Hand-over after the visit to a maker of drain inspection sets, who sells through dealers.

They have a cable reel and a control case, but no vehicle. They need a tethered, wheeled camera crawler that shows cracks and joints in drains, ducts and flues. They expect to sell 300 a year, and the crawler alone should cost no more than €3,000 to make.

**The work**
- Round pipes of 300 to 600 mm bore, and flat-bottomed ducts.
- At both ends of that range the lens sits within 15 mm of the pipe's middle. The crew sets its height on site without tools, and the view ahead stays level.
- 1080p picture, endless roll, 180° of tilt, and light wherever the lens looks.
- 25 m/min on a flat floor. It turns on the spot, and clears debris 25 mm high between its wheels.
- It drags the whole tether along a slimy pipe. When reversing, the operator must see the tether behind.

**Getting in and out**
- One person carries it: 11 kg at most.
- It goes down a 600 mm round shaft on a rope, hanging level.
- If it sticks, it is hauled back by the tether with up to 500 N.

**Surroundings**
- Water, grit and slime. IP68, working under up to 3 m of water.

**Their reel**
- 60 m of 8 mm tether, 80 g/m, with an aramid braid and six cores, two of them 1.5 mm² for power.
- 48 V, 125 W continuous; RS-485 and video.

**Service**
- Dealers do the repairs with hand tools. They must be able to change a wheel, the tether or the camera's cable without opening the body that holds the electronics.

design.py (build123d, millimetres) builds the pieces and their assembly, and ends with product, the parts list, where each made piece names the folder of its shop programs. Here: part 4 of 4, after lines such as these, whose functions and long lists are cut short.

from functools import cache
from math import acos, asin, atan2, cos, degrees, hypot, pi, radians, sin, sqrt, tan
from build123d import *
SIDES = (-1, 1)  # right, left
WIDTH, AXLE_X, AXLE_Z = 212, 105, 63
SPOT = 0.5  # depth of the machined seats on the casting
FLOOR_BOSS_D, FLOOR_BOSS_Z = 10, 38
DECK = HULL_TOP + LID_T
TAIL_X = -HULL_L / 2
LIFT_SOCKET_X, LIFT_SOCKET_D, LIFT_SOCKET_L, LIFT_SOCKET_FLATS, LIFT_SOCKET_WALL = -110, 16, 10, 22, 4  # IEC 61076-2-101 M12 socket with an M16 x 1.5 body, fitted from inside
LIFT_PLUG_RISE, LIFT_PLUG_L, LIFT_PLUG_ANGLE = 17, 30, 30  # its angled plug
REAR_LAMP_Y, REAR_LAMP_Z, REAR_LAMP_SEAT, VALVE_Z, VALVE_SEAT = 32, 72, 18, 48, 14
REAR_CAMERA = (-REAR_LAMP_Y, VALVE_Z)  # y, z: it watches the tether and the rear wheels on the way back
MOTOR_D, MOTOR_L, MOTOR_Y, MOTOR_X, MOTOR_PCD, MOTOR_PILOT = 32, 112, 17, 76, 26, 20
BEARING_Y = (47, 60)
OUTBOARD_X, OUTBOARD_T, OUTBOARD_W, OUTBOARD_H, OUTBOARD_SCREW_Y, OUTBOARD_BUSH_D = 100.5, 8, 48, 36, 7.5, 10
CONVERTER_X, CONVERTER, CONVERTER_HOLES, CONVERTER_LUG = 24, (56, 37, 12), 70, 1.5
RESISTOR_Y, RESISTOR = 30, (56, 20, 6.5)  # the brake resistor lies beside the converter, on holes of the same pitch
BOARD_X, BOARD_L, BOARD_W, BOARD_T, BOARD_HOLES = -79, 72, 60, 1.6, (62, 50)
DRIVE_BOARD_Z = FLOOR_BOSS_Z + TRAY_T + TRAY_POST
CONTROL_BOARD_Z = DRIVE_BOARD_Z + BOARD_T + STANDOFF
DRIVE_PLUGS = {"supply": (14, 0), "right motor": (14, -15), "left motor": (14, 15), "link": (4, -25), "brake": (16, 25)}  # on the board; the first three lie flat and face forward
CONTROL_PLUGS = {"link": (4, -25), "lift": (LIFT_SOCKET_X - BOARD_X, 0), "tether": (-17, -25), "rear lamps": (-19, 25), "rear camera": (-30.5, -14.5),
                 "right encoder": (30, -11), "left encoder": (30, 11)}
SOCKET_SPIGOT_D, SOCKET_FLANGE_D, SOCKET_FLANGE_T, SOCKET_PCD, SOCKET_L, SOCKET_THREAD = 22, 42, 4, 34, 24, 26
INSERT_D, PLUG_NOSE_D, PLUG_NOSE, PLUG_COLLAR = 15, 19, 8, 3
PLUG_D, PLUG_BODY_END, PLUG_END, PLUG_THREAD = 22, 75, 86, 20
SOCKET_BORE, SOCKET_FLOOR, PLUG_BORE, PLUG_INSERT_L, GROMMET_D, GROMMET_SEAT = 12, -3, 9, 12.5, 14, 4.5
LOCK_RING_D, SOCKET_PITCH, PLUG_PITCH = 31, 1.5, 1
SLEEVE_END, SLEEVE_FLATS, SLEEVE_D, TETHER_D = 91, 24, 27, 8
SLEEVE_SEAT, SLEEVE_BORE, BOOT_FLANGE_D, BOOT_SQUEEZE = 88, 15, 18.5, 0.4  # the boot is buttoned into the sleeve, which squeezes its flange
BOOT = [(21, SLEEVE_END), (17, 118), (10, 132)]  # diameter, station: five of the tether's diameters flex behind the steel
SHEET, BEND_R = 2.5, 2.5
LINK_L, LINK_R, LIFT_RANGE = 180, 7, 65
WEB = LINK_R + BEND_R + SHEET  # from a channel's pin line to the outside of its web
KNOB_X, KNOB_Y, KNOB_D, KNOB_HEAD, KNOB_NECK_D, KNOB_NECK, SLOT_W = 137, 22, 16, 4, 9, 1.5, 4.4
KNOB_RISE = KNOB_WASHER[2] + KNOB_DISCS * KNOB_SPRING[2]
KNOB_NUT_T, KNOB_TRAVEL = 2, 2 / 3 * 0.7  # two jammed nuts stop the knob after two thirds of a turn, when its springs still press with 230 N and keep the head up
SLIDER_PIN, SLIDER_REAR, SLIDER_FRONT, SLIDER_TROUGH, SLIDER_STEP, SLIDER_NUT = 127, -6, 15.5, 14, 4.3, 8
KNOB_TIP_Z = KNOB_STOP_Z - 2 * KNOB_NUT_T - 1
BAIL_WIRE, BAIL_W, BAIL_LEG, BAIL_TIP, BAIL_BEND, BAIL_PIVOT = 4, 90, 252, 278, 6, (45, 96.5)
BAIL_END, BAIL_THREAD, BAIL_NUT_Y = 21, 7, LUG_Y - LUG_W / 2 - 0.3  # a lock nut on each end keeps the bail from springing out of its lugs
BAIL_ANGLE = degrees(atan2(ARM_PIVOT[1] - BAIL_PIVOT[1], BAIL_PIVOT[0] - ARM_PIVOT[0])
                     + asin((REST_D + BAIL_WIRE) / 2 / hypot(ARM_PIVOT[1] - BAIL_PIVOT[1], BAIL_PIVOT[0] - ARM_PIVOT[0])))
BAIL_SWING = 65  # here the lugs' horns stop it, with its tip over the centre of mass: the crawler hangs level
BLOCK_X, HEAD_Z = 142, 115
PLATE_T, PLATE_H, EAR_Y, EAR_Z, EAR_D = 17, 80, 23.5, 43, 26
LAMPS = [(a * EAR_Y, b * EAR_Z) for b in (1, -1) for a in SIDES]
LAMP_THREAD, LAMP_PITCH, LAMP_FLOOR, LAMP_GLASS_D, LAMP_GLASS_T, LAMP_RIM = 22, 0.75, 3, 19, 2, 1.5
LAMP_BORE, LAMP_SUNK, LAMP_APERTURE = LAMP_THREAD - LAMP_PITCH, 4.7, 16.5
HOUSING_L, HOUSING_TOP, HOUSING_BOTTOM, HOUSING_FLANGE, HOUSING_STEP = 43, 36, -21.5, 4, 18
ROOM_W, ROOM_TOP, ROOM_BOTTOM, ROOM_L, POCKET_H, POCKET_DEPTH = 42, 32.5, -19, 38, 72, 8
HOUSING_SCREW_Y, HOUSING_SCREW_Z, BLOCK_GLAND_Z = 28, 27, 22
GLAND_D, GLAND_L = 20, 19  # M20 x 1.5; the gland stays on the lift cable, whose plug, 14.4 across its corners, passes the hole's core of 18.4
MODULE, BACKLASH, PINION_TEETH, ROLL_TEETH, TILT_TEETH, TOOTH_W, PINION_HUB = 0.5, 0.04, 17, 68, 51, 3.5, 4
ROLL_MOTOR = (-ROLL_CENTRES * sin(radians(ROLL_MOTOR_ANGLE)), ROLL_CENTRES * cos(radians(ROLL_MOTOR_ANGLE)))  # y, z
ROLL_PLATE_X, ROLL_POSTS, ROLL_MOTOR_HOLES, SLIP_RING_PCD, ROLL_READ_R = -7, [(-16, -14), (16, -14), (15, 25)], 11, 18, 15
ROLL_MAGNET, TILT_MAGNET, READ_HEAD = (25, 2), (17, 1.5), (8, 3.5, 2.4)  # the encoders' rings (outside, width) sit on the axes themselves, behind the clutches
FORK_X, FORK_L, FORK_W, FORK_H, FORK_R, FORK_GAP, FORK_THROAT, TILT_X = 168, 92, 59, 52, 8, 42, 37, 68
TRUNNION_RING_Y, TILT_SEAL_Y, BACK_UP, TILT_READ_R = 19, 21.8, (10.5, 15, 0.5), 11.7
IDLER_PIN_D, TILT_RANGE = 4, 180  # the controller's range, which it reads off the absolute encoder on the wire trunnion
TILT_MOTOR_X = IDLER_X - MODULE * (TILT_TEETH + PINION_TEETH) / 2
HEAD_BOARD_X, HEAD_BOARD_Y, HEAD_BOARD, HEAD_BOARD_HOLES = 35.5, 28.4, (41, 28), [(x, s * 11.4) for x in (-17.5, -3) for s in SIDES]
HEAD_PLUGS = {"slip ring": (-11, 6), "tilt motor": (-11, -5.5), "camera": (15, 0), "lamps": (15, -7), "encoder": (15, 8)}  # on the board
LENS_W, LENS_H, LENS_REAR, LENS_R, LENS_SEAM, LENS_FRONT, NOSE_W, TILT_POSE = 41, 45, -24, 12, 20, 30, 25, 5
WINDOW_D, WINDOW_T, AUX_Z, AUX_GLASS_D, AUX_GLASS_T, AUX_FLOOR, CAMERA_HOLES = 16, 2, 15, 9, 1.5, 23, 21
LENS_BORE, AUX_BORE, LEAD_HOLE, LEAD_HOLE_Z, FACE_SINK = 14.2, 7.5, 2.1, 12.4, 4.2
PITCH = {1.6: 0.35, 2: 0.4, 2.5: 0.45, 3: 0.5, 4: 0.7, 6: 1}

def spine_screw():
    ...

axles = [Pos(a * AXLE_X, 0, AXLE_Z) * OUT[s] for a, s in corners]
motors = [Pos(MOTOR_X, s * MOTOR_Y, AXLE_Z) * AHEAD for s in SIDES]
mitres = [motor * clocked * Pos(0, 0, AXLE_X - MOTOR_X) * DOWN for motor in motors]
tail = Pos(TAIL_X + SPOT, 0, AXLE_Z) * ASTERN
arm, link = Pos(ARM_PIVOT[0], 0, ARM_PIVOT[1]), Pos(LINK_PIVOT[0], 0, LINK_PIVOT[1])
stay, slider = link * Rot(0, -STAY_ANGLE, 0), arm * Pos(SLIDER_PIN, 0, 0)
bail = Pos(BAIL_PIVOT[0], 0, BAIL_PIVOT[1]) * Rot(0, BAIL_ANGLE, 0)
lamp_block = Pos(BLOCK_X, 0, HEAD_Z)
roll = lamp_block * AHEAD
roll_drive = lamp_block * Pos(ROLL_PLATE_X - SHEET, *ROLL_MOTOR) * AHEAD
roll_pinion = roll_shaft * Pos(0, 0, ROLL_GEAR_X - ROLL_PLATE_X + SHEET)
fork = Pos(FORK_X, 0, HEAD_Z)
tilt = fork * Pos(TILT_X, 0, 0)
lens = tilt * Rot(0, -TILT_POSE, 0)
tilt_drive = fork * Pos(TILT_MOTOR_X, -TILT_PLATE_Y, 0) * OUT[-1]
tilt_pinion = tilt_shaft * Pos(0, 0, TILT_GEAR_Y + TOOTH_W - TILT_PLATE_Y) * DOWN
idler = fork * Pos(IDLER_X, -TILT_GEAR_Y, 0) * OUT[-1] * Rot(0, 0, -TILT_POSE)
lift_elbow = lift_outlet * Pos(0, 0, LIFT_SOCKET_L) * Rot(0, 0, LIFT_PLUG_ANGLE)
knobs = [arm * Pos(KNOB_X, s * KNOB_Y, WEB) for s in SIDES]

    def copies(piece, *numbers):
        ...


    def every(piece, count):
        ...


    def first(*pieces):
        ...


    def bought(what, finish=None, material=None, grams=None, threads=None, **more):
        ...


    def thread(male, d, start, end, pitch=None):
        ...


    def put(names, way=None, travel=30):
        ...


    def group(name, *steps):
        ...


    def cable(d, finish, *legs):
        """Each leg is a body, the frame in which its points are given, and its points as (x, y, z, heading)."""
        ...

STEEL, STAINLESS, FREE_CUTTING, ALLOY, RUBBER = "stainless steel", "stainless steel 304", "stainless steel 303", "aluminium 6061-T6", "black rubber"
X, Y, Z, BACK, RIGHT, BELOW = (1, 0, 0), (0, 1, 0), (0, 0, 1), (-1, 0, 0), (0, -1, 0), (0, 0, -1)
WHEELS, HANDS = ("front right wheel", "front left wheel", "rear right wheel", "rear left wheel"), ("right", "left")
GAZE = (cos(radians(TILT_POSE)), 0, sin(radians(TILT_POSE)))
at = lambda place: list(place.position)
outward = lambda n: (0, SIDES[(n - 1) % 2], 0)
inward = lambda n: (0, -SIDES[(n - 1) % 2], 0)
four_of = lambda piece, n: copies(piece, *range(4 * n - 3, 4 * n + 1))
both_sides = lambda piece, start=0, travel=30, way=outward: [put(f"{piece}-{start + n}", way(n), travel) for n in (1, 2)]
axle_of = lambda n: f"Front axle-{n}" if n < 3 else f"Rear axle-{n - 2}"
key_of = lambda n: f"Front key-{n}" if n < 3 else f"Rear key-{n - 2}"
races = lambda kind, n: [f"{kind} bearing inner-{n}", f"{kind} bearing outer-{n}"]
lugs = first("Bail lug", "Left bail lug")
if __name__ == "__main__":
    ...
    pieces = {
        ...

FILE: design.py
        "Block connector": bought("keyed plug and socket, 12 ways, 2 A", "white plastic", grams=2),
        "Main LED": bought("white LED 3.2 V 2 W on a 16 mm metal-core board", "white plastic", grams=1),
        "LED washer": bought("insulating centring washer 3.7 x 9.5 x 0.5, PPS", "white plastic", "PPS-GF40"),
        "Auxiliary LED": bought("white LED 3.2 V 0.3 W on a 7 mm metal-core board with a notch for the leads", "white plastic", grams=0.4),

        "Lead sleeve": bought("silicone sleeving 1.3 x 2 x 6", "white rubber", "silicone"),
        "Lamp glass": bought("toughened glass disc 19 x 2", "clear", "glass"),
        "Auxiliary glass": bought("toughened glass disc 9 x 1.5", "clear", "glass"),
        "Window": bought("sapphire glass window 16 x 2", "clear", "glass"),
        "Camera": bought("1080p camera module with M12 lens, 12 V 1.5 W", "black plastic", grams=22),
        "Roll encoder ring": bought("magnet ring 20 x 25 x 2, magnetised across", "dark grey plastic", grams=1.5),
        "Tilt encoder ring": bought("magnet ring 12 x 17 x 1.5, magnetised across", "dark grey plastic", grams=1),
        **{f"{axis} encoder": bought("absolute magnetic angle sensor, off-axis, 12 bit, 3.3 to 5 V, PWM output", "black plastic", grams=0.3) for axis in ("Roll", "Tilt")},
    }
    pieces["Lock ring"]["finish"] = "chrome"
    pieces["Tail socket"]["threads"] = [thread(True, SOCKET_THREAD, SOCKET_L, SOCKET_FLANGE_T + 3, SOCKET_PITCH)]
    pieces["Lock ring"]["threads"] = [thread(False, SOCKET_THREAD, SOCKET_FLANGE_T + 4, SOCKET_L, SOCKET_PITCH)]
    pieces["Plug shell"]["threads"] = [thread(True, PLUG_THREAD, PLUG_END, PLUG_BODY_END + 2, PLUG_PITCH)]
    pieces["Tail sleeve"]["threads"] = [thread(False, PLUG_THREAD, PLUG_BODY_END, SLEEVE_SEAT - 2, PLUG_PITCH)]
    pieces["Bail"]["threads"] = [thread(True, 4, (0, s * (BAIL_END + BAIL_THREAD), 0), (0, s * BAIL_END, 0)) for s in SIDES]
    pieces["Thumb screw"]["threads"] = [thread(True, 4, KNOB_TIP_Z, -KNOB_RISE)]
    pieces["Slider"]["threads"] = [thread(False, 4, (KNOB_X - SLIDER_PIN, s * KNOB_Y, WEB - SHEET), (KNOB_X - SLIDER_PIN, s * KNOB_Y, WEB - SHEET - SLIDER_NUT)) for s in SIDES]
    pieces["Lamp bezel"]["threads"] = [thread(True, LAMP_THREAD, 1.2 - LAMP_SUNK, -1, LAMP_PITCH)]
    pieces["Lamp plate"]["threads"] = [thread(False, LAMP_THREAD, (PLATE_T, y, z), (PLATE_T - LAMP_SUNK, y, z), LAMP_PITCH) for y, z in LAMPS]

    bodies = {
        "hull": ["Hull-1"],
        **{name: [axle_of(n), key_of(n), *copies("Axle bearing inner", n, n + 4), *[f"Axle mitre gear-{n}"] * (n < 3),
                  *(f"{piece}-{n}" for piece in ("Axle washer", "Axle screw", "Sprocket", "Inner spacer", "Dirt shield", "Rim", "Tyre", "Wheel washer", "Wheel screw"))] for n, name in enumerate(WHEELS, 1)},
        **{f"{hand} motor": [f"{piece}-{n}" for piece in ("Wheel motor shaft", "Motor mitre gear", "Mitre set screw")] for n, hand in enumerate(HANDS, 1)},
        "arm": [*first("Lift arm", "Tie rod"), *copies("Tie screw", 1, 2), *copies("Bush", 1, 2, 9, 10)],
        "links": [*every("Lower link", 2), "Tie rod-2", *copies("Tie screw", 3, 4), *copies("Bush", 3, 4, 11, 12)],
        "stay": ["Stay-1", *copies("Bush", 5, 6, 7, 8)],
        "slider": [*first("Slider", "Slider pin"), *every("Knob washer", 2), *every("Knob spring", 2)],
        **{f"{hand} knob": [f"Thumb screw-{n}", *copies("Knob nut", n, n + 2)] for n, hand in enumerate(HANDS, 1)},
        "bail": ["Bail-1", *every("Bail nut", 2)],
        "lamp block": [*first("Lamp plate", "Roll housing", "Housing seal", "Block gland", "Roll spacer", "Neck ring", "Neck seal", "Roll seal", "Roll encoder", "Roll plate", "Roll motor", "Slip ring", "Block connector"),
                       *(name for piece, count in (("Shoulder screw", 4), ("Housing dowel", 2), ("Upper housing screw", 2), ("Lower housing screw", 2), ("Main LED", 4), ("LED washer", 4), ("Reflector", 4), ("Lamp glass", 4),
                                                   ("Lamp seal", 4), ("Lamp bezel", 4), ("Roll bearing outer", 2), ("Neck screw", 4), ("Roll standoff", 3), ("Roll dowel", 2), ("Roll plate screw", 3),
                                                   ("Roll motor screw", 2), ("Slip ring screw", 3)) for name in every(piece, count))],
        "roll pinion": first("Roll motor shaft", "Pinion", "Pinion set screw"),
        "fork": [*first("Fork", "Head valve", "Spindle", "Spindle spacer", "Spindle seal", "Roll gear", "Roll clutch", "Roll hub", "Hub dowel", "Roll encoder ring", "Slip ring rotor", "Rotor sleeve",
                        "Tilt plate", "Tilt motor", "Tilt encoder", "Idler pin", "Head board"),
                 *(name for piece, count in (("Roll bearing inner", 2), ("Spindle screw", 4), ("Hub screw", 3), ("Cheek cover", 2), ("Cheek seal", 2), ("Cover screw", 8), ("Tilt plate screw", 2), ("Tilt motor screw", 2),
                                             ("Tilt dowel", 2), ("Tilt bearing outer", 2), ("Trunnion seal", 2), ("Back-up ring", 2), ("Head board screw", 4)) for name in every(piece, count))],
        "tilt pinion": ["Tilt motor shaft-1", "Pinion-2", "Pinion set screw-2"],
        "idler": ["Idler-1"],
        "lens": [*first("Lens housing", "Spine screw", "Lens face", "Lens bezel", "Face seal", "Gear trunnion", "Tilt gear", "Tilt clutch", "Wire trunnion", "Tilt encoder ring", "Camera", "Window", "Window seal"),
                 *(name for piece, count in (("Tilt bearing inner", 2), ("Shank seal", 2), ("Trunnion set screw", 2), ("Face screw", 4), ("Bezel screw", 4), ("Camera screw", 2), ("Auxiliary LED", 2),
                                             ("Auxiliary glass", 2), ("Auxiliary seal", 2), ("Lead sleeve", 2)) for name in every(piece, count))],
    }

    trunnions = first("Gear trunnion", "Wire trunnion")
    bushed = ["Lift arm-1"] * 2 + every("Lower link", 2) + ["Stay-1"] * 4 + ["Lift arm-1"] * 2 + every("Lower link", 2)
    threadlocked = {  # screws that a pivot works on or a motor shakes, and what each goes into
        "Shoulder screw": first("Roll housing", "Roll housing", "Lamp plate", "Lamp plate"), "Rest screw": ["Pivot shaft-1"] * 2, "Shaft screw": ["Pivot shaft-2"] * 2,
        "Tie screw": copies("Tie rod", 1, 1, 2, 2), "Bracket screw": ["Hull-1"] * 2, "Outboard screw": ["Hull-1"] * 2, "Motor screw": ["Wheel motor-1"] * 4 + ["Wheel motor-2"] * 4,
        "Mitre set screw": every("Motor mitre gear", 2), "Roll motor screw": ["Roll motor-1"] * 2, "Tilt motor screw": ["Tilt motor-1"] * 2,
        "Pinion set screw": every("Pinion", 2), "Spindle screw": ["Fork-1"] * 4, "Hub screw": ["Spindle-1"] * 3, "Trunnion set screw": ["Lens housing-1"] * 2,
        "Knob nut": copies("Thumb screw", 1, 2, 1, 2)}
    joins = [
        *([f"Tyre-{n}", f"Rim-{n}", "overmould"] for n in range(1, 5)),
        *([f"Axle bearing inner-{n + k}", axle_of(n), "press"] for n in range(1, 5) for k in (0, 4)),
        *([f"Axle seal-{n + k}", f"Bearing carrier-{n}", "press"] for n in range(1, 5) for k in (0, 4)),  # the axles' and the spindle's outer rings are push fits, shut in at both ends
        *([f"Axle circlip-{n}", f"Bearing carrier-{n}", "snap"] for n in range(1, 5)),
        *([f"Dirt shield-{n}", axle_of(n), "press"] for n in range(1, 5)),
        *([f"Bush-{n}", holder, "press"] for n, holder in enumerate(bushed, 1)),
        *([f"{piece}-{n}", f"{holder}-1", "press"] for n in (1, 2) for piece, holder in (
            ("Bracket dowel", "Hull"), ("Outboard bush", "Outboard bracket"), ("Housing dowel", "Lamp plate"), ("Roll dowel", "Lamp plate"), ("Tilt dowel", "Fork"), ("Tilt bearing outer", "Fork"))),
        *([f"{piece}-1", f"{holder}-1", "press"] for piece, holder in (
            ("Idler pin", "Fork"), ("Plug key", "Plug shell"), ("Hub dowel", "Spindle"), ("Roll clutch", "Roll hub"), ("Roll clutch", "Roll gear"), ("Tilt clutch", "Gear trunnion"), ("Tilt clutch", "Tilt gear"),
            ("Rotor sleeve", "Slip ring rotor"), ("Rotor sleeve", "Roll hub"))),
        *([name, "Lamp plate-1", "glue"] for name in every("Main LED", 4)),  # thermal adhesive
        *([name, "Lens face-1", "glue"] for name in (*every("Auxiliary LED", 2), *every("Lead sleeve", 2))),
        *([f"{piece}-{n}", holder, "glue"] for piece, holders in threadlocked.items() for n, holder in enumerate(holders, 1)),  # medium threadlocker, which a key undoes
        *([f"{piece}-1", f"{holder}-1", "glue"] for piece, holder in (
            ("Slider pin", "Slider"), ("Socket insert", "Tail socket"), ("Plug insert", "Plug shell"), ("Potting", "Plug shell"), ("Block connector", "Roll plate"),
            ("Roll encoder ring", "Roll hub"), ("Roll encoder", "Roll plate"), ("Tilt encoder ring", "Wire trunnion"), ("Tilt encoder", "Fork"))),
        ["Rear camera-1", "Hull-1", "glue"],  # anaerobic thread sealant
        ["Thermal pad-1", "Converter-1", "glue"],  # the pad is only tacky, and the converter's screws squeeze it
        ["Resistor pad-1", "Brake resistor-1", "glue"], *([name, "Heat block-1", "glue"] for name in first("Bridge pad", "Gap filler")),
    ]

    def hinge(name, on, moves, place, axis, **more):
        return {"name": name, "type": "hinge", "on": on, "moves": moves, "at": at(place), "axis": list(axis), **more}

    knob_turn = round(360 * KNOB_TRAVEL / PITCH[4])
    loosened = {f"{hand} knob": knob_turn for hand in HANDS}
    joints = [
        *(hinge(name, "hull", name, place * Pos(0, 0, BEARING_Y[1]), Y) for name, place in zip(WHEELS, axles)),
        *(hinge(f"{hand} motor", "hull", f"{hand} motor", place, X) for hand, place in zip(HANDS, motors)),
        hinge("lift", "hull", "arm", arm, RIGHT, range=[0, LIFT_RANGE], after=loosened, holds_by=["Knob washer-1", "Lift arm-1"]),
        hinge("lower link", "hull", "links", link, RIGHT),
        hinge("head pivot", "arm", "lamp block", arm * Pos(LINK_L, 0, 0), Y),
        hinge("stay", "hull", "stay", link, RIGHT),
        {"name": "slider", "type": "slide", "on": "arm", "moves": "slider", "at": at(slider), "axis": list(BACK)},
        *({"name": f"{hand} knob", "type": "screw", "on": "slider", "moves": f"{hand} knob", "at": at(knob), "axis": list(Z), "pitch": PITCH[4], "range": [0, knob_turn]}
          for hand, knob in zip(HANDS, knobs)),
        hinge("bail", "hull", "bail", bail, Y, range=[0, BAIL_SWING], holds_by="hand"),
        hinge("camera roll", "lamp block", "fork", roll, X),
        hinge("roll pinion", "lamp block", "roll pinion", roll_drive, X),
        hinge("camera tilt", "fork", "lens", tilt, RIGHT, range=[s * TILT_RANGE / 2 - TILT_POSE for s in SIDES]),
        hinge("idler", "fork", "idler", idler, RIGHT),
        hinge("tilt pinion", "fork", "tilt pinion", tilt_drive, RIGHT),
    ]

    def cartridge(n):
        out, into = outward(n), inward(n)
        return group(
            f"cartridge {n}", put(f"Bearing carrier-{n}"), put(races("Axle", n), out), put(f"Outer spacer-{n}", out), put(f"Inner spacer-{n}", out), put(races("Axle", n + 4), out),
            put(f"Axle circlip-{n}", out), put(f"Axle seal-{n}", out), put(f"Axle seal-{n + 4}", out),
            put(f"Carrier seal-{n}", into), put(axle_of(n), out, 60), put(key_of(n), into), put(f"Sprocket-{n}", into),
            *[put(f"Axle mitre gear-{n}", into)] * (n < 3), put(f"Axle washer-{n}", into), put(f"Axle screw-{n}", into))

    def mitre_steps(n):
        set_screw_way = list((mitres[n - 1] * Pos(*X)).position - mitres[n - 1].position)
        return [put(f"Thrust washer-{n}", X, 24), put(f"Motor mitre gear-{n}", X, 22), put(f"Mitre set screw-{n}", set_screw_way, 12)]

    def pinion_steps(n, place, way):
        return [put(f"Pinion-{n}", way, 20), put(f"Pinion set screw-{n}", list((place * Pos(*X)).position - place.position), 4)]

    def cover_steps(n):
        return [put(names, outward(n)) for names in (f"Cheek seal-{n}", f"Cheek cover-{n}", four_of("Cover screw", n))]

    order = [
        put("Hull-1"), put(every("Bracket dowel", 2), Z, 60), put("Thermal pad-1", Z, 60), put("Converter-1", Z, 60), put(every("Converter screw", 2), Z, 60),
        group("resistor", put("Brake resistor-1"), put("Resistor pad-1", BELOW)), put("@resistor", Z, 60), put(every("Resistor screw", 2), Z, 60),
        group("heat block", put("Heat block-1"), put("Bridge pad-1", BELOW)), put("@heat block", Z, 60), put(every("Heat block screw", 2), Z, 60), put("Board carrier-1", Z, 60),
        group("outboard", put("Outboard bracket-1"), put(every("Outboard bush", 2), X)),
        group("drive", put("Motor bracket-1"), *(put([f"Wheel motor-{n}", f"Wheel motor shaft-{n}"], BACK, 40) for n in (1, 2)), put(every("Motor screw", 8), X, 40)),
        put("@drive", Z, 60), put(every("Bracket screw", 2), Z, 60), *mitre_steps(1), *mitre_steps(2),
        {"put": ["@outboard"], "path": [[OUTBOARD_T + 1, 0, 0], [0, 0, 60]]}, put(every("Outboard screw", 2), Z, 60),
        *(step for n in range(1, 5) for step in (cartridge(n), put(f"@cartridge {n}", outward(n), 50), put(four_of("Carrier screw", n), outward(n)), put(f"Dirt shield-{n}", outward(n)))),
        {"put": every("Chain", 2), "in_place": "threaded"},  # laid round its sprockets and closed by a joining link
        {"put": ["Gap filler-1"], "in_place": "poured"}, put("Drive board-1", Z, 60), put(every("Board standoff", 4), Z, 60), put("Control board-1", Z), put(every("Board screw", 4), Z),
        group("socket", put("Tail socket-1"), put("Socket seal-1", X), put("Socket insert-1", BACK)), put("@socket", BACK), put(every("Socket screw", 4), BACK),
        group("rear camera", put("Rear camera-1"), put("Rear camera nut-1", X)), put("@rear camera", BACK), put([*every("Rear lamp", 2), "Fill valve-1"], BACK),
        group("lift socket", put("Lift socket-1"), put("Lift socket seal-1", Z)),
        group("lid", put("Lid-1"), put("Lid seal-1", BELOW), put("@lift socket", BELOW), put("Lift socket nut-1", Z)), put("@lid", Z), put(every("Lid screw", 12), Z),
        put("Lift base-1", Z, 50), put(every("Base screw", 4), Z, 60),
        group("bail", put("Bail-1"), *(put(lug, inward(n), 20) for n, lug in enumerate(lugs, 1)), *both_sides("Bail nut", 0, 10, inward)), put("@bail", Z, 60), put(every("Lug screw", 4), Z),
        group("arm", put("Lift arm-1"), *both_sides("Bush"), *both_sides("Bush", 8, 10, inward), put("Tie rod-1", BELOW), *both_sides("Tie screw"), put("Pivot shaft-1", Y, 80)),
        group("stay", put("Stay-1"), *both_sides("Bush", 4), *both_sides("Bush", 6), put("Slider-1", Z), put("Slider pin-1", Y, 80)),
        group("links", put("Lower link-1"), put("Bush-3", RIGHT), put("Bush-11", Y), put("Tie rod-2", Y), put("Tie screw-3", RIGHT),
              put("Lower link-2", Y), put("Bush-4", Y), put("Bush-12", RIGHT, 10), put("Tie screw-4", Y)),
        group("lift", put("@arm"), put("@stay", BELOW, 40), *(put(every(piece, 2), Z) for piece in ("Knob washer", "Knob spring", "Thumb screw")), *(put(copies("Knob nut", n, n + 1), BELOW, 8) for n in (1, 3)),
              put("@links", BELOW, 50), put("Pivot shaft-2", Y, 80)),
        put("@lift", Z, 100), *both_sides("Shaft screw"), *both_sides("Bail rest"), *both_sides("Rest screw"),
        group("face", put("Lens face-1"),
              *(put(names, GAZE) for names in (["Window-1", *every("Auxiliary LED", 2)], every("Auxiliary glass", 2), ["Window seal-1", *every("Auxiliary seal", 2)], "Lens bezel-1", every("Bezel screw", 4))),
              *(put(names, [-v for v in GAZE]) for names in (every("Lead sleeve", 2), "Camera-1", every("Camera screw", 2), "Face seal-1"))),
        group("lens housing", put("Lens housing-1"), put("Spine screw-1", Plane(lens * spine_screw()).z_dir, 10)),
        group("trunnion 1", put("Gear trunnion-1"), put("Shank seal-1", Y), put("Tilt clutch-1", RIGHT), put("Tilt gear-1", RIGHT)),
        group("trunnion 2", put("Wire trunnion-1"), put("Shank seal-2", RIGHT), put("Tilt encoder ring-1", Y)),
        group("tilt drive", put("Tilt plate-1"), put(first("Tilt motor", "Tilt motor shaft"), Y), put(every("Tilt motor screw", 2), RIGHT), *pinion_steps(2, tilt_pinion, RIGHT)),
        group("spindle", put("Spindle-1"), put("Hub dowel-1", BACK)),
        group("head", put("Fork-1"), put(["Idler pin-1", *every("Tilt dowel", 2)], RIGHT), *both_sides("Trunnion seal"), *both_sides("Back-up ring"), *(put(races("Tilt", n), outward(n)) for n in (1, 2)),
              put("@lens housing", X, 60), *(put(f"@trunnion {n}", outward(n)) for n in (1, 2)), put(every("Trunnion set screw", 2), GAZE), put("@face", GAZE, 40), put(every("Face screw", 4), GAZE),
              put("@tilt drive", RIGHT, 50), put(every("Tilt plate screw", 2), RIGHT), put("Idler-1", RIGHT), *cover_steps(1),
              put("Spindle seal-1", BACK), put("@spindle", BACK), put(every("Spindle screw", 4), BACK, 45),
              put("Head board-1", Y), put(every("Head board screw", 4), Y), put("Tilt encoder-1", Y), put("Head valve-1", BELOW)),
        group("roll drive", put("Roll plate-1"), put(first("Roll motor", "Roll motor shaft"), BACK), put(every("Roll motor screw", 2), X), *pinion_steps(1, roll_pinion, X),
              put(first("Slip ring", "Slip ring rotor"), BACK), put(every("Slip ring screw", 3), BACK), put(first("Rotor sleeve", "Roll encoder"), X), put("Block connector-1", BACK)),
        group("roll hub", put("Roll hub-1"), put("Roll clutch-1", BACK), put("Roll gear-1", BACK), put("Roll encoder ring-1", BACK)),
        group("roll housing", put("Roll housing-1"), put("Block gland-1", BACK)),  # the lift cable comes with its gland on it, and is plugged in before the housing closes
        group("neck", put("Neck ring-1"), put("Roll seal-1", X), put("Neck seal-1", BACK)),
        group("lamp block", put("Lamp plate-1"), put([*every("Housing dowel", 2), *every("Roll dowel", 2)], BACK),
              *(put(every(piece, 4), X) for piece in ("Main LED", "LED washer", "Reflector", "Lamp seal", "Lamp glass", "Lamp bezel")),
              put(races("Roll", 1), X), put(first("Roll spacer", "Spindle spacer"), X), put(races("Roll", 2), X), put("@neck", X), put(every("Neck screw", 4), X),
              put("@head", X, 50), put("@roll hub", BACK), put(every("Hub screw", 3), BACK), put(every("Roll standoff", 3), BACK),
              put("@roll drive", BACK), put(every("Roll plate screw", 3), BACK, 40), *cover_steps(2),  # the slip ring's plug has come through the spindle to the head board
              put("Housing seal-1", BACK, 50), put("@roll housing", BACK, 50),
              put([*every("Upper housing screw", 2), *every("Lower housing screw", 2)], BACK, 50)),
        put("@lamp block", X, 90), *both_sides("Shoulder screw"), *both_sides("Shoulder screw", 2), put("Lift plug-1", Z, 8),
        *(group(f"wheel {n}", put(f"Rim-{n}"), put(f"Tyre-{n}", inward(n), 40)) for n in range(1, 5)),  # the tyre is vulcanised on its rim, not slid on
        *(put(name, outward(n), 40) for n in range(1, 5) for name in (f"@wheel {n}", f"Wheel washer-{n}", f"Wheel screw-{n}")),
        group("boot", put("Tail sleeve-1"), put("Tether seal-1", BACK)),
        group("plug", put("Plug shell-1"), put("Plug key-1", Z), put("Lock ring-1", BACK, 90), put("@boot", BACK),
              {"put": ["Potting-1"], "in_place": "poured"}, put("Plug insert-1", X), put("Plug seal-1", X)),
        put("@plug", BACK),
    ]

    # Rails: 48 V from the tether's two 1.5 mm2 cores, 2.6 A at most, fused at the reel, whose stop button cuts it and so every drive; 24 V from the converter, 4.3 A at most,
    # by an XT30 plug that fits no motor's socket, fused at 8 A on the drive board; 12 V 1 A and 5 V 0.5 A from the control board's regulators; 3.3 V 40 mA on the head board.
    # Wheel motors: one DRV8871 each on the drive board (limited to 1.8 A, shorted windings brake, cooled through the heat block), by the motor leads; their encoders go to the control board.
    # Brake resistor: the drive board's chopper, by the resistor's lead. It feeds on the 24 V rail itself, so it works with the tether dead, and switches 10 ohm in at 26.7 V
    # and out at 26.2: 70 W at most, against the 25 W that the wheels give back in a stop or when they are hauled at 0.6 m/s. The lamp drivers bear 28 V.
    # Main lamps (four in series), roll motor and roll encoder: the control board's LED driver, DRV8871 and input, by the lift socket, the lift cable and the block connector.
    # Rear lamps (two in series) and rear camera: the control board's second LED driver, and its 12 V and video switch.
    # Tilt motor, tilt encoder, auxiliary lamps and camera: the head board, which has 12 V, RS-485 (with a TVS array at the plug) and video through the lift cable and the slip ring.
    # Hull and head are filled to 0.5 bar by a valve each; their boards' pressure sensors warn of a leak, and the head's gravity sensor gives the video's clock position.
    # Video and RS-485 go on from the control board to the tether's socket. A watchdog stops the wheels when commands cease.
    plug = lambda z, place: Pos(BOARD_X + place[0], place[1], z + BOARD_T)
    drive_plugs = {name: plug(DRIVE_BOARD_Z, place) for name, place in DRIVE_PLUGS.items()}
    control_plugs = {name: plug(CONTROL_BOARD_Z, place) for name, place in CONTROL_PLUGS.items()}
    head_plugs = {name: fork * Pos(HEAD_BOARD_X + x, HEAD_BOARD_Y + BOARD_T, -y) for name, (x, y) in HEAD_PLUGS.items()}
    plugged = lambda place: ("hull", place, [(0, 0, 5, BELOW), (0, 0, 1, BELOW)])
    plugged_flat = lambda place: ("hull", place, [(19, 0, 4.5, BACK), (12, 0, 4.5, BACK), (1, 0, 2, BACK)])
    socket, motor_tail, converter_end = Pos(TAIL_X + SPOT + 3, 0, AXLE_Z), Pos(MOTOR_X - MOTOR_L, 0, AXLE_Z), Pos(CONVERTER_X - CONVERTER[0] / 2, 0, FLOOR_BOSS_Z + 6)
    rear_lamp, outlet = Pos(TAIL_X + SPOT + 7, 0, REAR_LAMP_Z), Pos(LIFT_SOCKET_X, 0, DECK)
    resistor_end = Pos(CONVERTER_X - RESISTOR[0] / 2, RESISTOR_Y, FLOOR_BOSS_Z + CONVERTER_LUG)
    pad = LAMP_FLOOR + BOARD_T + 0.7  # where a lamp's lead lies on its board
    RED, BLACK, GREY = "#7a2a22 rubber", RUBBER, "grey rubber"
    cables = [
        cable(TETHER_D, "light grey rubber", ("hull", tail, [(-3, 0, BOOT[-1][1] + 45, (0.15, 0, -1)), (0, 0, BOOT[-1][1], BELOW), (0, 0, PLUG_NOSE + PLUG_INSERT_L, BELOW)])),
        cable(2.4, RED, ("hull", socket, [(0, 2, -2, X), (70, 4, -2, X), (88.5, 4.5, -12, (1, 0, -1.6))]), ("hull", converter_end, [(-24, 4.5, 0, X), (0, 4.5, 0, X)])),  # 48 V
        cable(2.4, BLACK, ("hull", socket, [(0, -0.6, -2, X), (70, 1.4, -2, X), (88.5, 1.9, -12, (1, 0, -1.6))]), ("hull", converter_end, [(-24, 1.9, 0, X), (0, 1.9, 0, X)])),  # and its return
        cable(2.4, RED, ("hull", converter_end, [(0, -4.5, 0, BACK), (-25, -4.5, 0, BACK)]), plugged_flat(drive_plugs["supply"])),  # 24 V
        *(cable(2.4, BLACK, ("hull", motor_tail, [(0, s * 15, -11, BACK)]), plugged_flat(drive_plugs[f"{hand} motor"])) for hand, s in zip(HANDS, SIDES)),
        cable(2, BLACK, ("hull", resistor_end, [(6, 0, 0, (-1, 0, 1)), (-7, 1.5, 5, BACK), (-21, 2.1, 7, (-1, 0, 0.3)), (-42, 1.5, 18, (-1, -0.1, 0.45))]),
              ("hull", drive_plugs["brake"], [(6.5, 2.7, 14, (-1, -0.4, -0.15)), (0, 0, 6, BELOW), (0, 0, 1, BELOW)])),  # brake resistor
        *(cable(2, GREY, ("hull", motor_tail, [(0, s * 11, 13, (-1, 0, 0.6)), (-7.5, s * 11, 15.7, BACK)]), plugged(control_plugs[f"{hand} encoder"])) for hand, s in zip(HANDS, SIDES)),
        cable(1.3, GREY, ("hull", drive_plugs["link"], [(0, 0, 1, Z), (0, 0, 5, Z), (0, -8, 18, Z), (0, -8, 26.6, Z), (0, -4, 30.6, Y)]), plugged(control_plugs["link"])),  # ribbon between the boards
        cable(2, GREY, ("hull", socket, [(0, -2, 3, X), (5, -2, 3, X), (13, -9, 10, (1, -1.6, 1)), (25, -21, 16, (1, -0.6, 0))]), plugged(control_plugs["tether"])),  # RS-485 and video
        cable(1.5, BLACK, ("hull", rear_lamp, [(0, REAR_LAMP_Y, 0, X), (20, 27, 6, (1, -0.3, 0))]), plugged(control_plugs["rear lamps"])),
        cable(1.5, BLACK, ("hull", rear_lamp, [(0, -REAR_LAMP_Y, 0, X), (7, -24, 7, Y), (7, 12, 8, Y), (20, 24, 7, X)]), plugged(control_plugs["rear lamps"])),
        cable(2, GREY, ("hull", Pos(TAIL_X + SPOT + 7, *REAR_CAMERA), [(0, 0, 0, X), (5.5, 3, 8, Z), (5.5, 12, 24, (0, 0.4, 1))]), plugged(control_plugs["rear camera"])),
        cable(1.3, GREY, ("hull", outlet, [(0, 0, -9, BELOW), (5, 3, -13.5, (1, 0.3, 0)), (38, 9, -13.5, X), (47, 0, -13.5, RIGHT), (38, -9, -13.5, BACK), (6, -6, -14, BACK)]),
              plugged(control_plugs["lift"] * Pos(0, -4, 0))),  # the lift socket's leads, laid flat in a loop that lets the lid come off
        cable(6, RED, ("hull", lift_elbow, [(LIFT_PLUG_L, 0, LIFT_PLUG_RISE, X)]),
              ("hull", outlet, [(43, 19, 23, (1, -0.1, -0.1)), (64, -1, 14, (0.1, -0.8, -0.3)), (44, -30, 7, (-0.8, -0.3, 0)), (10, -29, 12, (-1.1, 0.2, 0.3)), (-12, -4, 31, (0.1, 1, 0.6)),
                                (6, 17, 43, (1, 0.3, 0.3)), (33, 14, 45, (1.2, -0.5, -0.2))]), ("arm", arm, [(45, 0, 8, (1, -0.1, -0.1)), (98, 0, 6.2, X)]),
              ("lamp block", lamp_block, [(-HOUSING_L - GLAND_L, 0, BLOCK_GLAND_Z, X), (-ROOM_L, 0, BLOCK_GLAND_Z, X)])),  # the lift cable, twelve cores; its loop gives what the raised lift takes
        cable(2.5, GREY, ("lamp block", lamp_block, [(-ROOM_L, 1, BLOCK_GLAND_Z, X), (-23.5, 10, 17, (1, 0.7, -0.4))])),
        cable(1.5, GREY, ("lamp block", lamp_block, [(-23.5, 10, 13, BACK), (-29, 10, 13, BACK), (-36, 5, 6.5, (0, -0.6, -0.8)), (-29, 0, 0, X), (-26.5, 0, 0, X)])),  # to the slip ring
        cable(1.2, BLACK, ("lamp block", lamp_block, [(-21, 12, 19.5, Z), (-23, 6, 29.5, (-0.3, -1, 0)), (-28, -6, 29, (-0.3, -1, -0.4)), (-31, ROLL_MOTOR[0] + 2.5, ROLL_MOTOR[1] + 7.3, (0, -0.5, -1))])),  # roll motor
        cable(1.2, BLACK, ("lamp block", lamp_block, [(-12, 12, 11.5, BELOW), (-13, 15, 6, (0.3, 0.8, -0.5)), (-8.5, 18.6, 3, X), (-6.2, 17, 0.5, (0.3, -0.6, -1))])),  # roll encoder
        *(cable(1.2, BLACK, ("lamp block", lamp_block, [(-14, 9, 19.5, Z), (-9, 3 + 2 * s, 28.5, X), (0, 3 + 4 * s, 29, (1, s * 0.4, 0)), (pad, s * 18, 33.5, (0, s * 0.8, 0.6)), (pad, s * 20.6, 37, (0, s * 0.4, 1))]))
          for s in SIDES),  # upper lamps
        cable(1.2, BLACK, ("lamp block", lamp_block, [(-17, 16, 11.5, BELOW), (-10, 19.5, 2, (1, 0, -0.2)), (-2, 19.6, 0, (1, 0, -0.2)), (5, 19.6, -9, BELOW), (5, 19.6, -18, BELOW),
                                                      (pad, 18, -31, BELOW), (pad, 20.6, -37, (0, 0.4, -1))])),  # lower left lamp
        cable(1.2, BLACK, ("lamp block", lamp_block, [(pad, 20, -37.2, (0, -0.6, 0.8)), (pad, 12, -31, RIGHT), (pad, -12, -31, RIGHT), (pad, -20, -37.2, (0, -0.6, -0.8))])),  # and on to the right one
        cable(2.4, GREY, ("fork", fork, [(BLOCK_X + ROLL_PLATE_X - SHEET + 9 - FORK_X, 0, 0, X), (9, 0, 0, X), (16.5, 7.5, -1, Y), (12.8, 24, -2.5, Y), (13.8, 30.7, -3.5, (0.8, 1, -0.3))]),
              ("fork", head_plugs["slip ring"], [(-6.5, 2.4, 0.7, (1, -0.1, -0.3)), (-1, 1.5, 0, X)])),
        cable(1.5, BLACK, ("fork", fork, [(TILT_MOTOR_X, 7, 3, Y), (19, 16, 4, (-1, 0.6, 0)), (12.8, 24, 4, Y), (14, 30.2, 4.5, (0.8, 1, 0.1))]),
              ("fork", head_plugs["tilt motor"], [(-6, 2, 0, X), (-1, 1.5, 0, X)])),
        cable(1.5, GREY, ("fork", head_plugs["camera"], [(-2.5, 1.5, 0, X), (4.7, 1.5, 0, X)]), ("fork", tilt, [(-7, 32.5, -0.6, X), (-4.5, 32.5, -0.8, X), (0, 28, -0.8, RIGHT)]),
              ("lens", lens, [(0, 12, -0.8, RIGHT), (0, 8, -0.8, RIGHT)])),
        cable(1.2, BLACK, ("fork", head_plugs["lamps"], [(-2.5, 1.5, 0, X), (4.7, 1.5, 0, X)]), ("fork", tilt, [(-7.5, 32.4, 5.2, (1, 0.1, -0.7)), (-3, 32.2, 2.2, (1, -0.3, -0.6)), (0, 28, 0.8, RIGHT)]),
              ("lens", lens, [(0, 12, 0.8, RIGHT), (0, 8, 0.8, RIGHT)])),
        cable(1.2, BLACK, ("fork", head_plugs["encoder"], [(-2.5, 1.5, 0, X), (4.7, 1.5, 0, X)]), ("fork", tilt, [(-READ_HEAD[0] / 2, 30.7, -TILT_READ_R, X)])),
        *(cable(1.2, BLACK, ("lens", lens, [(6, 0, s * 11, (1, 0, s * 0.5)), (14, 0, s * LEAD_HOLE_Z, X), (AUX_FLOOR, 0, s * LEAD_HOLE_Z, X)])) for s in SIDES),
    ]

    product = {
        "name": "Pipe inspection camera crawler",
        "yearly": 300,
        "pieces": pieces,
        "bodies": bodies,
        "joins": joins,
        "joints": joints,
        "stops": [{"joint": "lift", "at": 0, "between": first("Lower link", "Bail lug")}, {"joint": "lift", "at": LIFT_RANGE, "between": first("Thumb screw", "Lift arm")},
                  {"joint": "bail", "at": 0, "between": first("Bail", "Bail rest")}, {"joint": "bail", "at": BAIL_SWING, "between": first("Bail", "Bail lug")},
                  *({"joint": f"{hand} knob", "at": knob_turn, "between": [f"Knob nut-{n}", "Slider-1"]} for n, hand in enumerate(HANDS, 1))],
        "loops": [{"between": ["links", "lamp block"], "at": at(link * Pos(LINK_L, 0, 0)), "axis": list(Y)}, {"between": ["stay", "slider"], "at": at(slider), "axis": list(Y)}],
        "couples": [
            *({"follows": f"{hand} motor", "drive": WHEELS[n - 1], "ratio": SIDES[n - 1], "between": [f"Motor mitre gear-{n}", f"Axle mitre gear-{n}"]} for n, hand in enumerate(HANDS, 1)),
            *({"follows": WHEELS[n + 1], "drive": WHEELS[n - 1], "between": copies("Sprocket", n + 2, n), "belt": f"Chain-{n}"} for n in (1, 2)),
            {"follows": "roll pinion", "drive": "camera roll", "ratio": -ROLL_TEETH / PINION_TEETH, "between": first("Pinion", "Roll gear")},
            {"follows": "idler", "drive": "camera tilt", "ratio": -1, "between": first("Idler", "Tilt gear")},
            {"follows": "tilt pinion", "drive": "idler", "ratio": -TILT_TEETH / PINION_TEETH, "between": ["Pinion-2", "Idler-1"]}],
        "rolls": {"along": list(X), "wheels": [[name, f"Tyre-{n}"] for n, name in enumerate(WHEELS, 1)]},
        "drives": [
            *({"joint": WHEELS[n - 1], "by": [f"Wheel motor-{n}", f"Wheel motor shaft-{n}"], "rated": 3.9, "peak": 3.9, "speed": 380} for n in (1, 2)),
            {"joint": "camera roll", "by": first("Roll motor", "Roll motor shaft"), "rated": 0.5, "peak": 1, "speed": 30},
            {"joint": "camera tilt", "by": first("Tilt motor", "Tilt motor shaft"), "rated": 0.3, "peak": 0.6, "speed": 25}],
        "tools": [{"on": "Lens bezel-1", "at": at(lens * Pos(LENS_FRONT, 0, 0)), "payload_kg": 0}],  # it carries nothing but its own camera
        "cables": cables,
        "order": order,
        "show": [
            {"move": loosened, "seconds": 0.4}, {"move": {"lift": 45}, "seconds": 1.2}, {"move": {"right knob": 0, "left knob": 0}, "seconds": 0.4}, {"light": True, "seconds": 0.3},
            {"move": {"roll": 400}, "seconds": 1.4}, {"move": {"camera tilt": 80}, "seconds": 0.8}, {"move": {"camera roll": 360}, "seconds": 1.6}, {"move": {"camera tilt": -60}, "seconds": 0.8}],
        "spec": {"size": [522.5, WIDTH, None], "grams": 9800, "volts": 48, "watts": 125, "ip": 68,
                 "loads": [{"on": "Bail-1", "newtons": 100, "way": [-cos(radians(BAIL_ANGLE)), 0, sin(radians(BAIL_ANGLE))], "at": at(bail * Pos(1 - BAIL_TIP, 0, 0))},  # hanging on the rope
                           {"joint": "bail", "newton_metres": 2.5},  # against its stops
                           {"on": "Plug shell-1", "newtons": 500, "way": list(BACK)}]},  # hauled back by the tether
    }
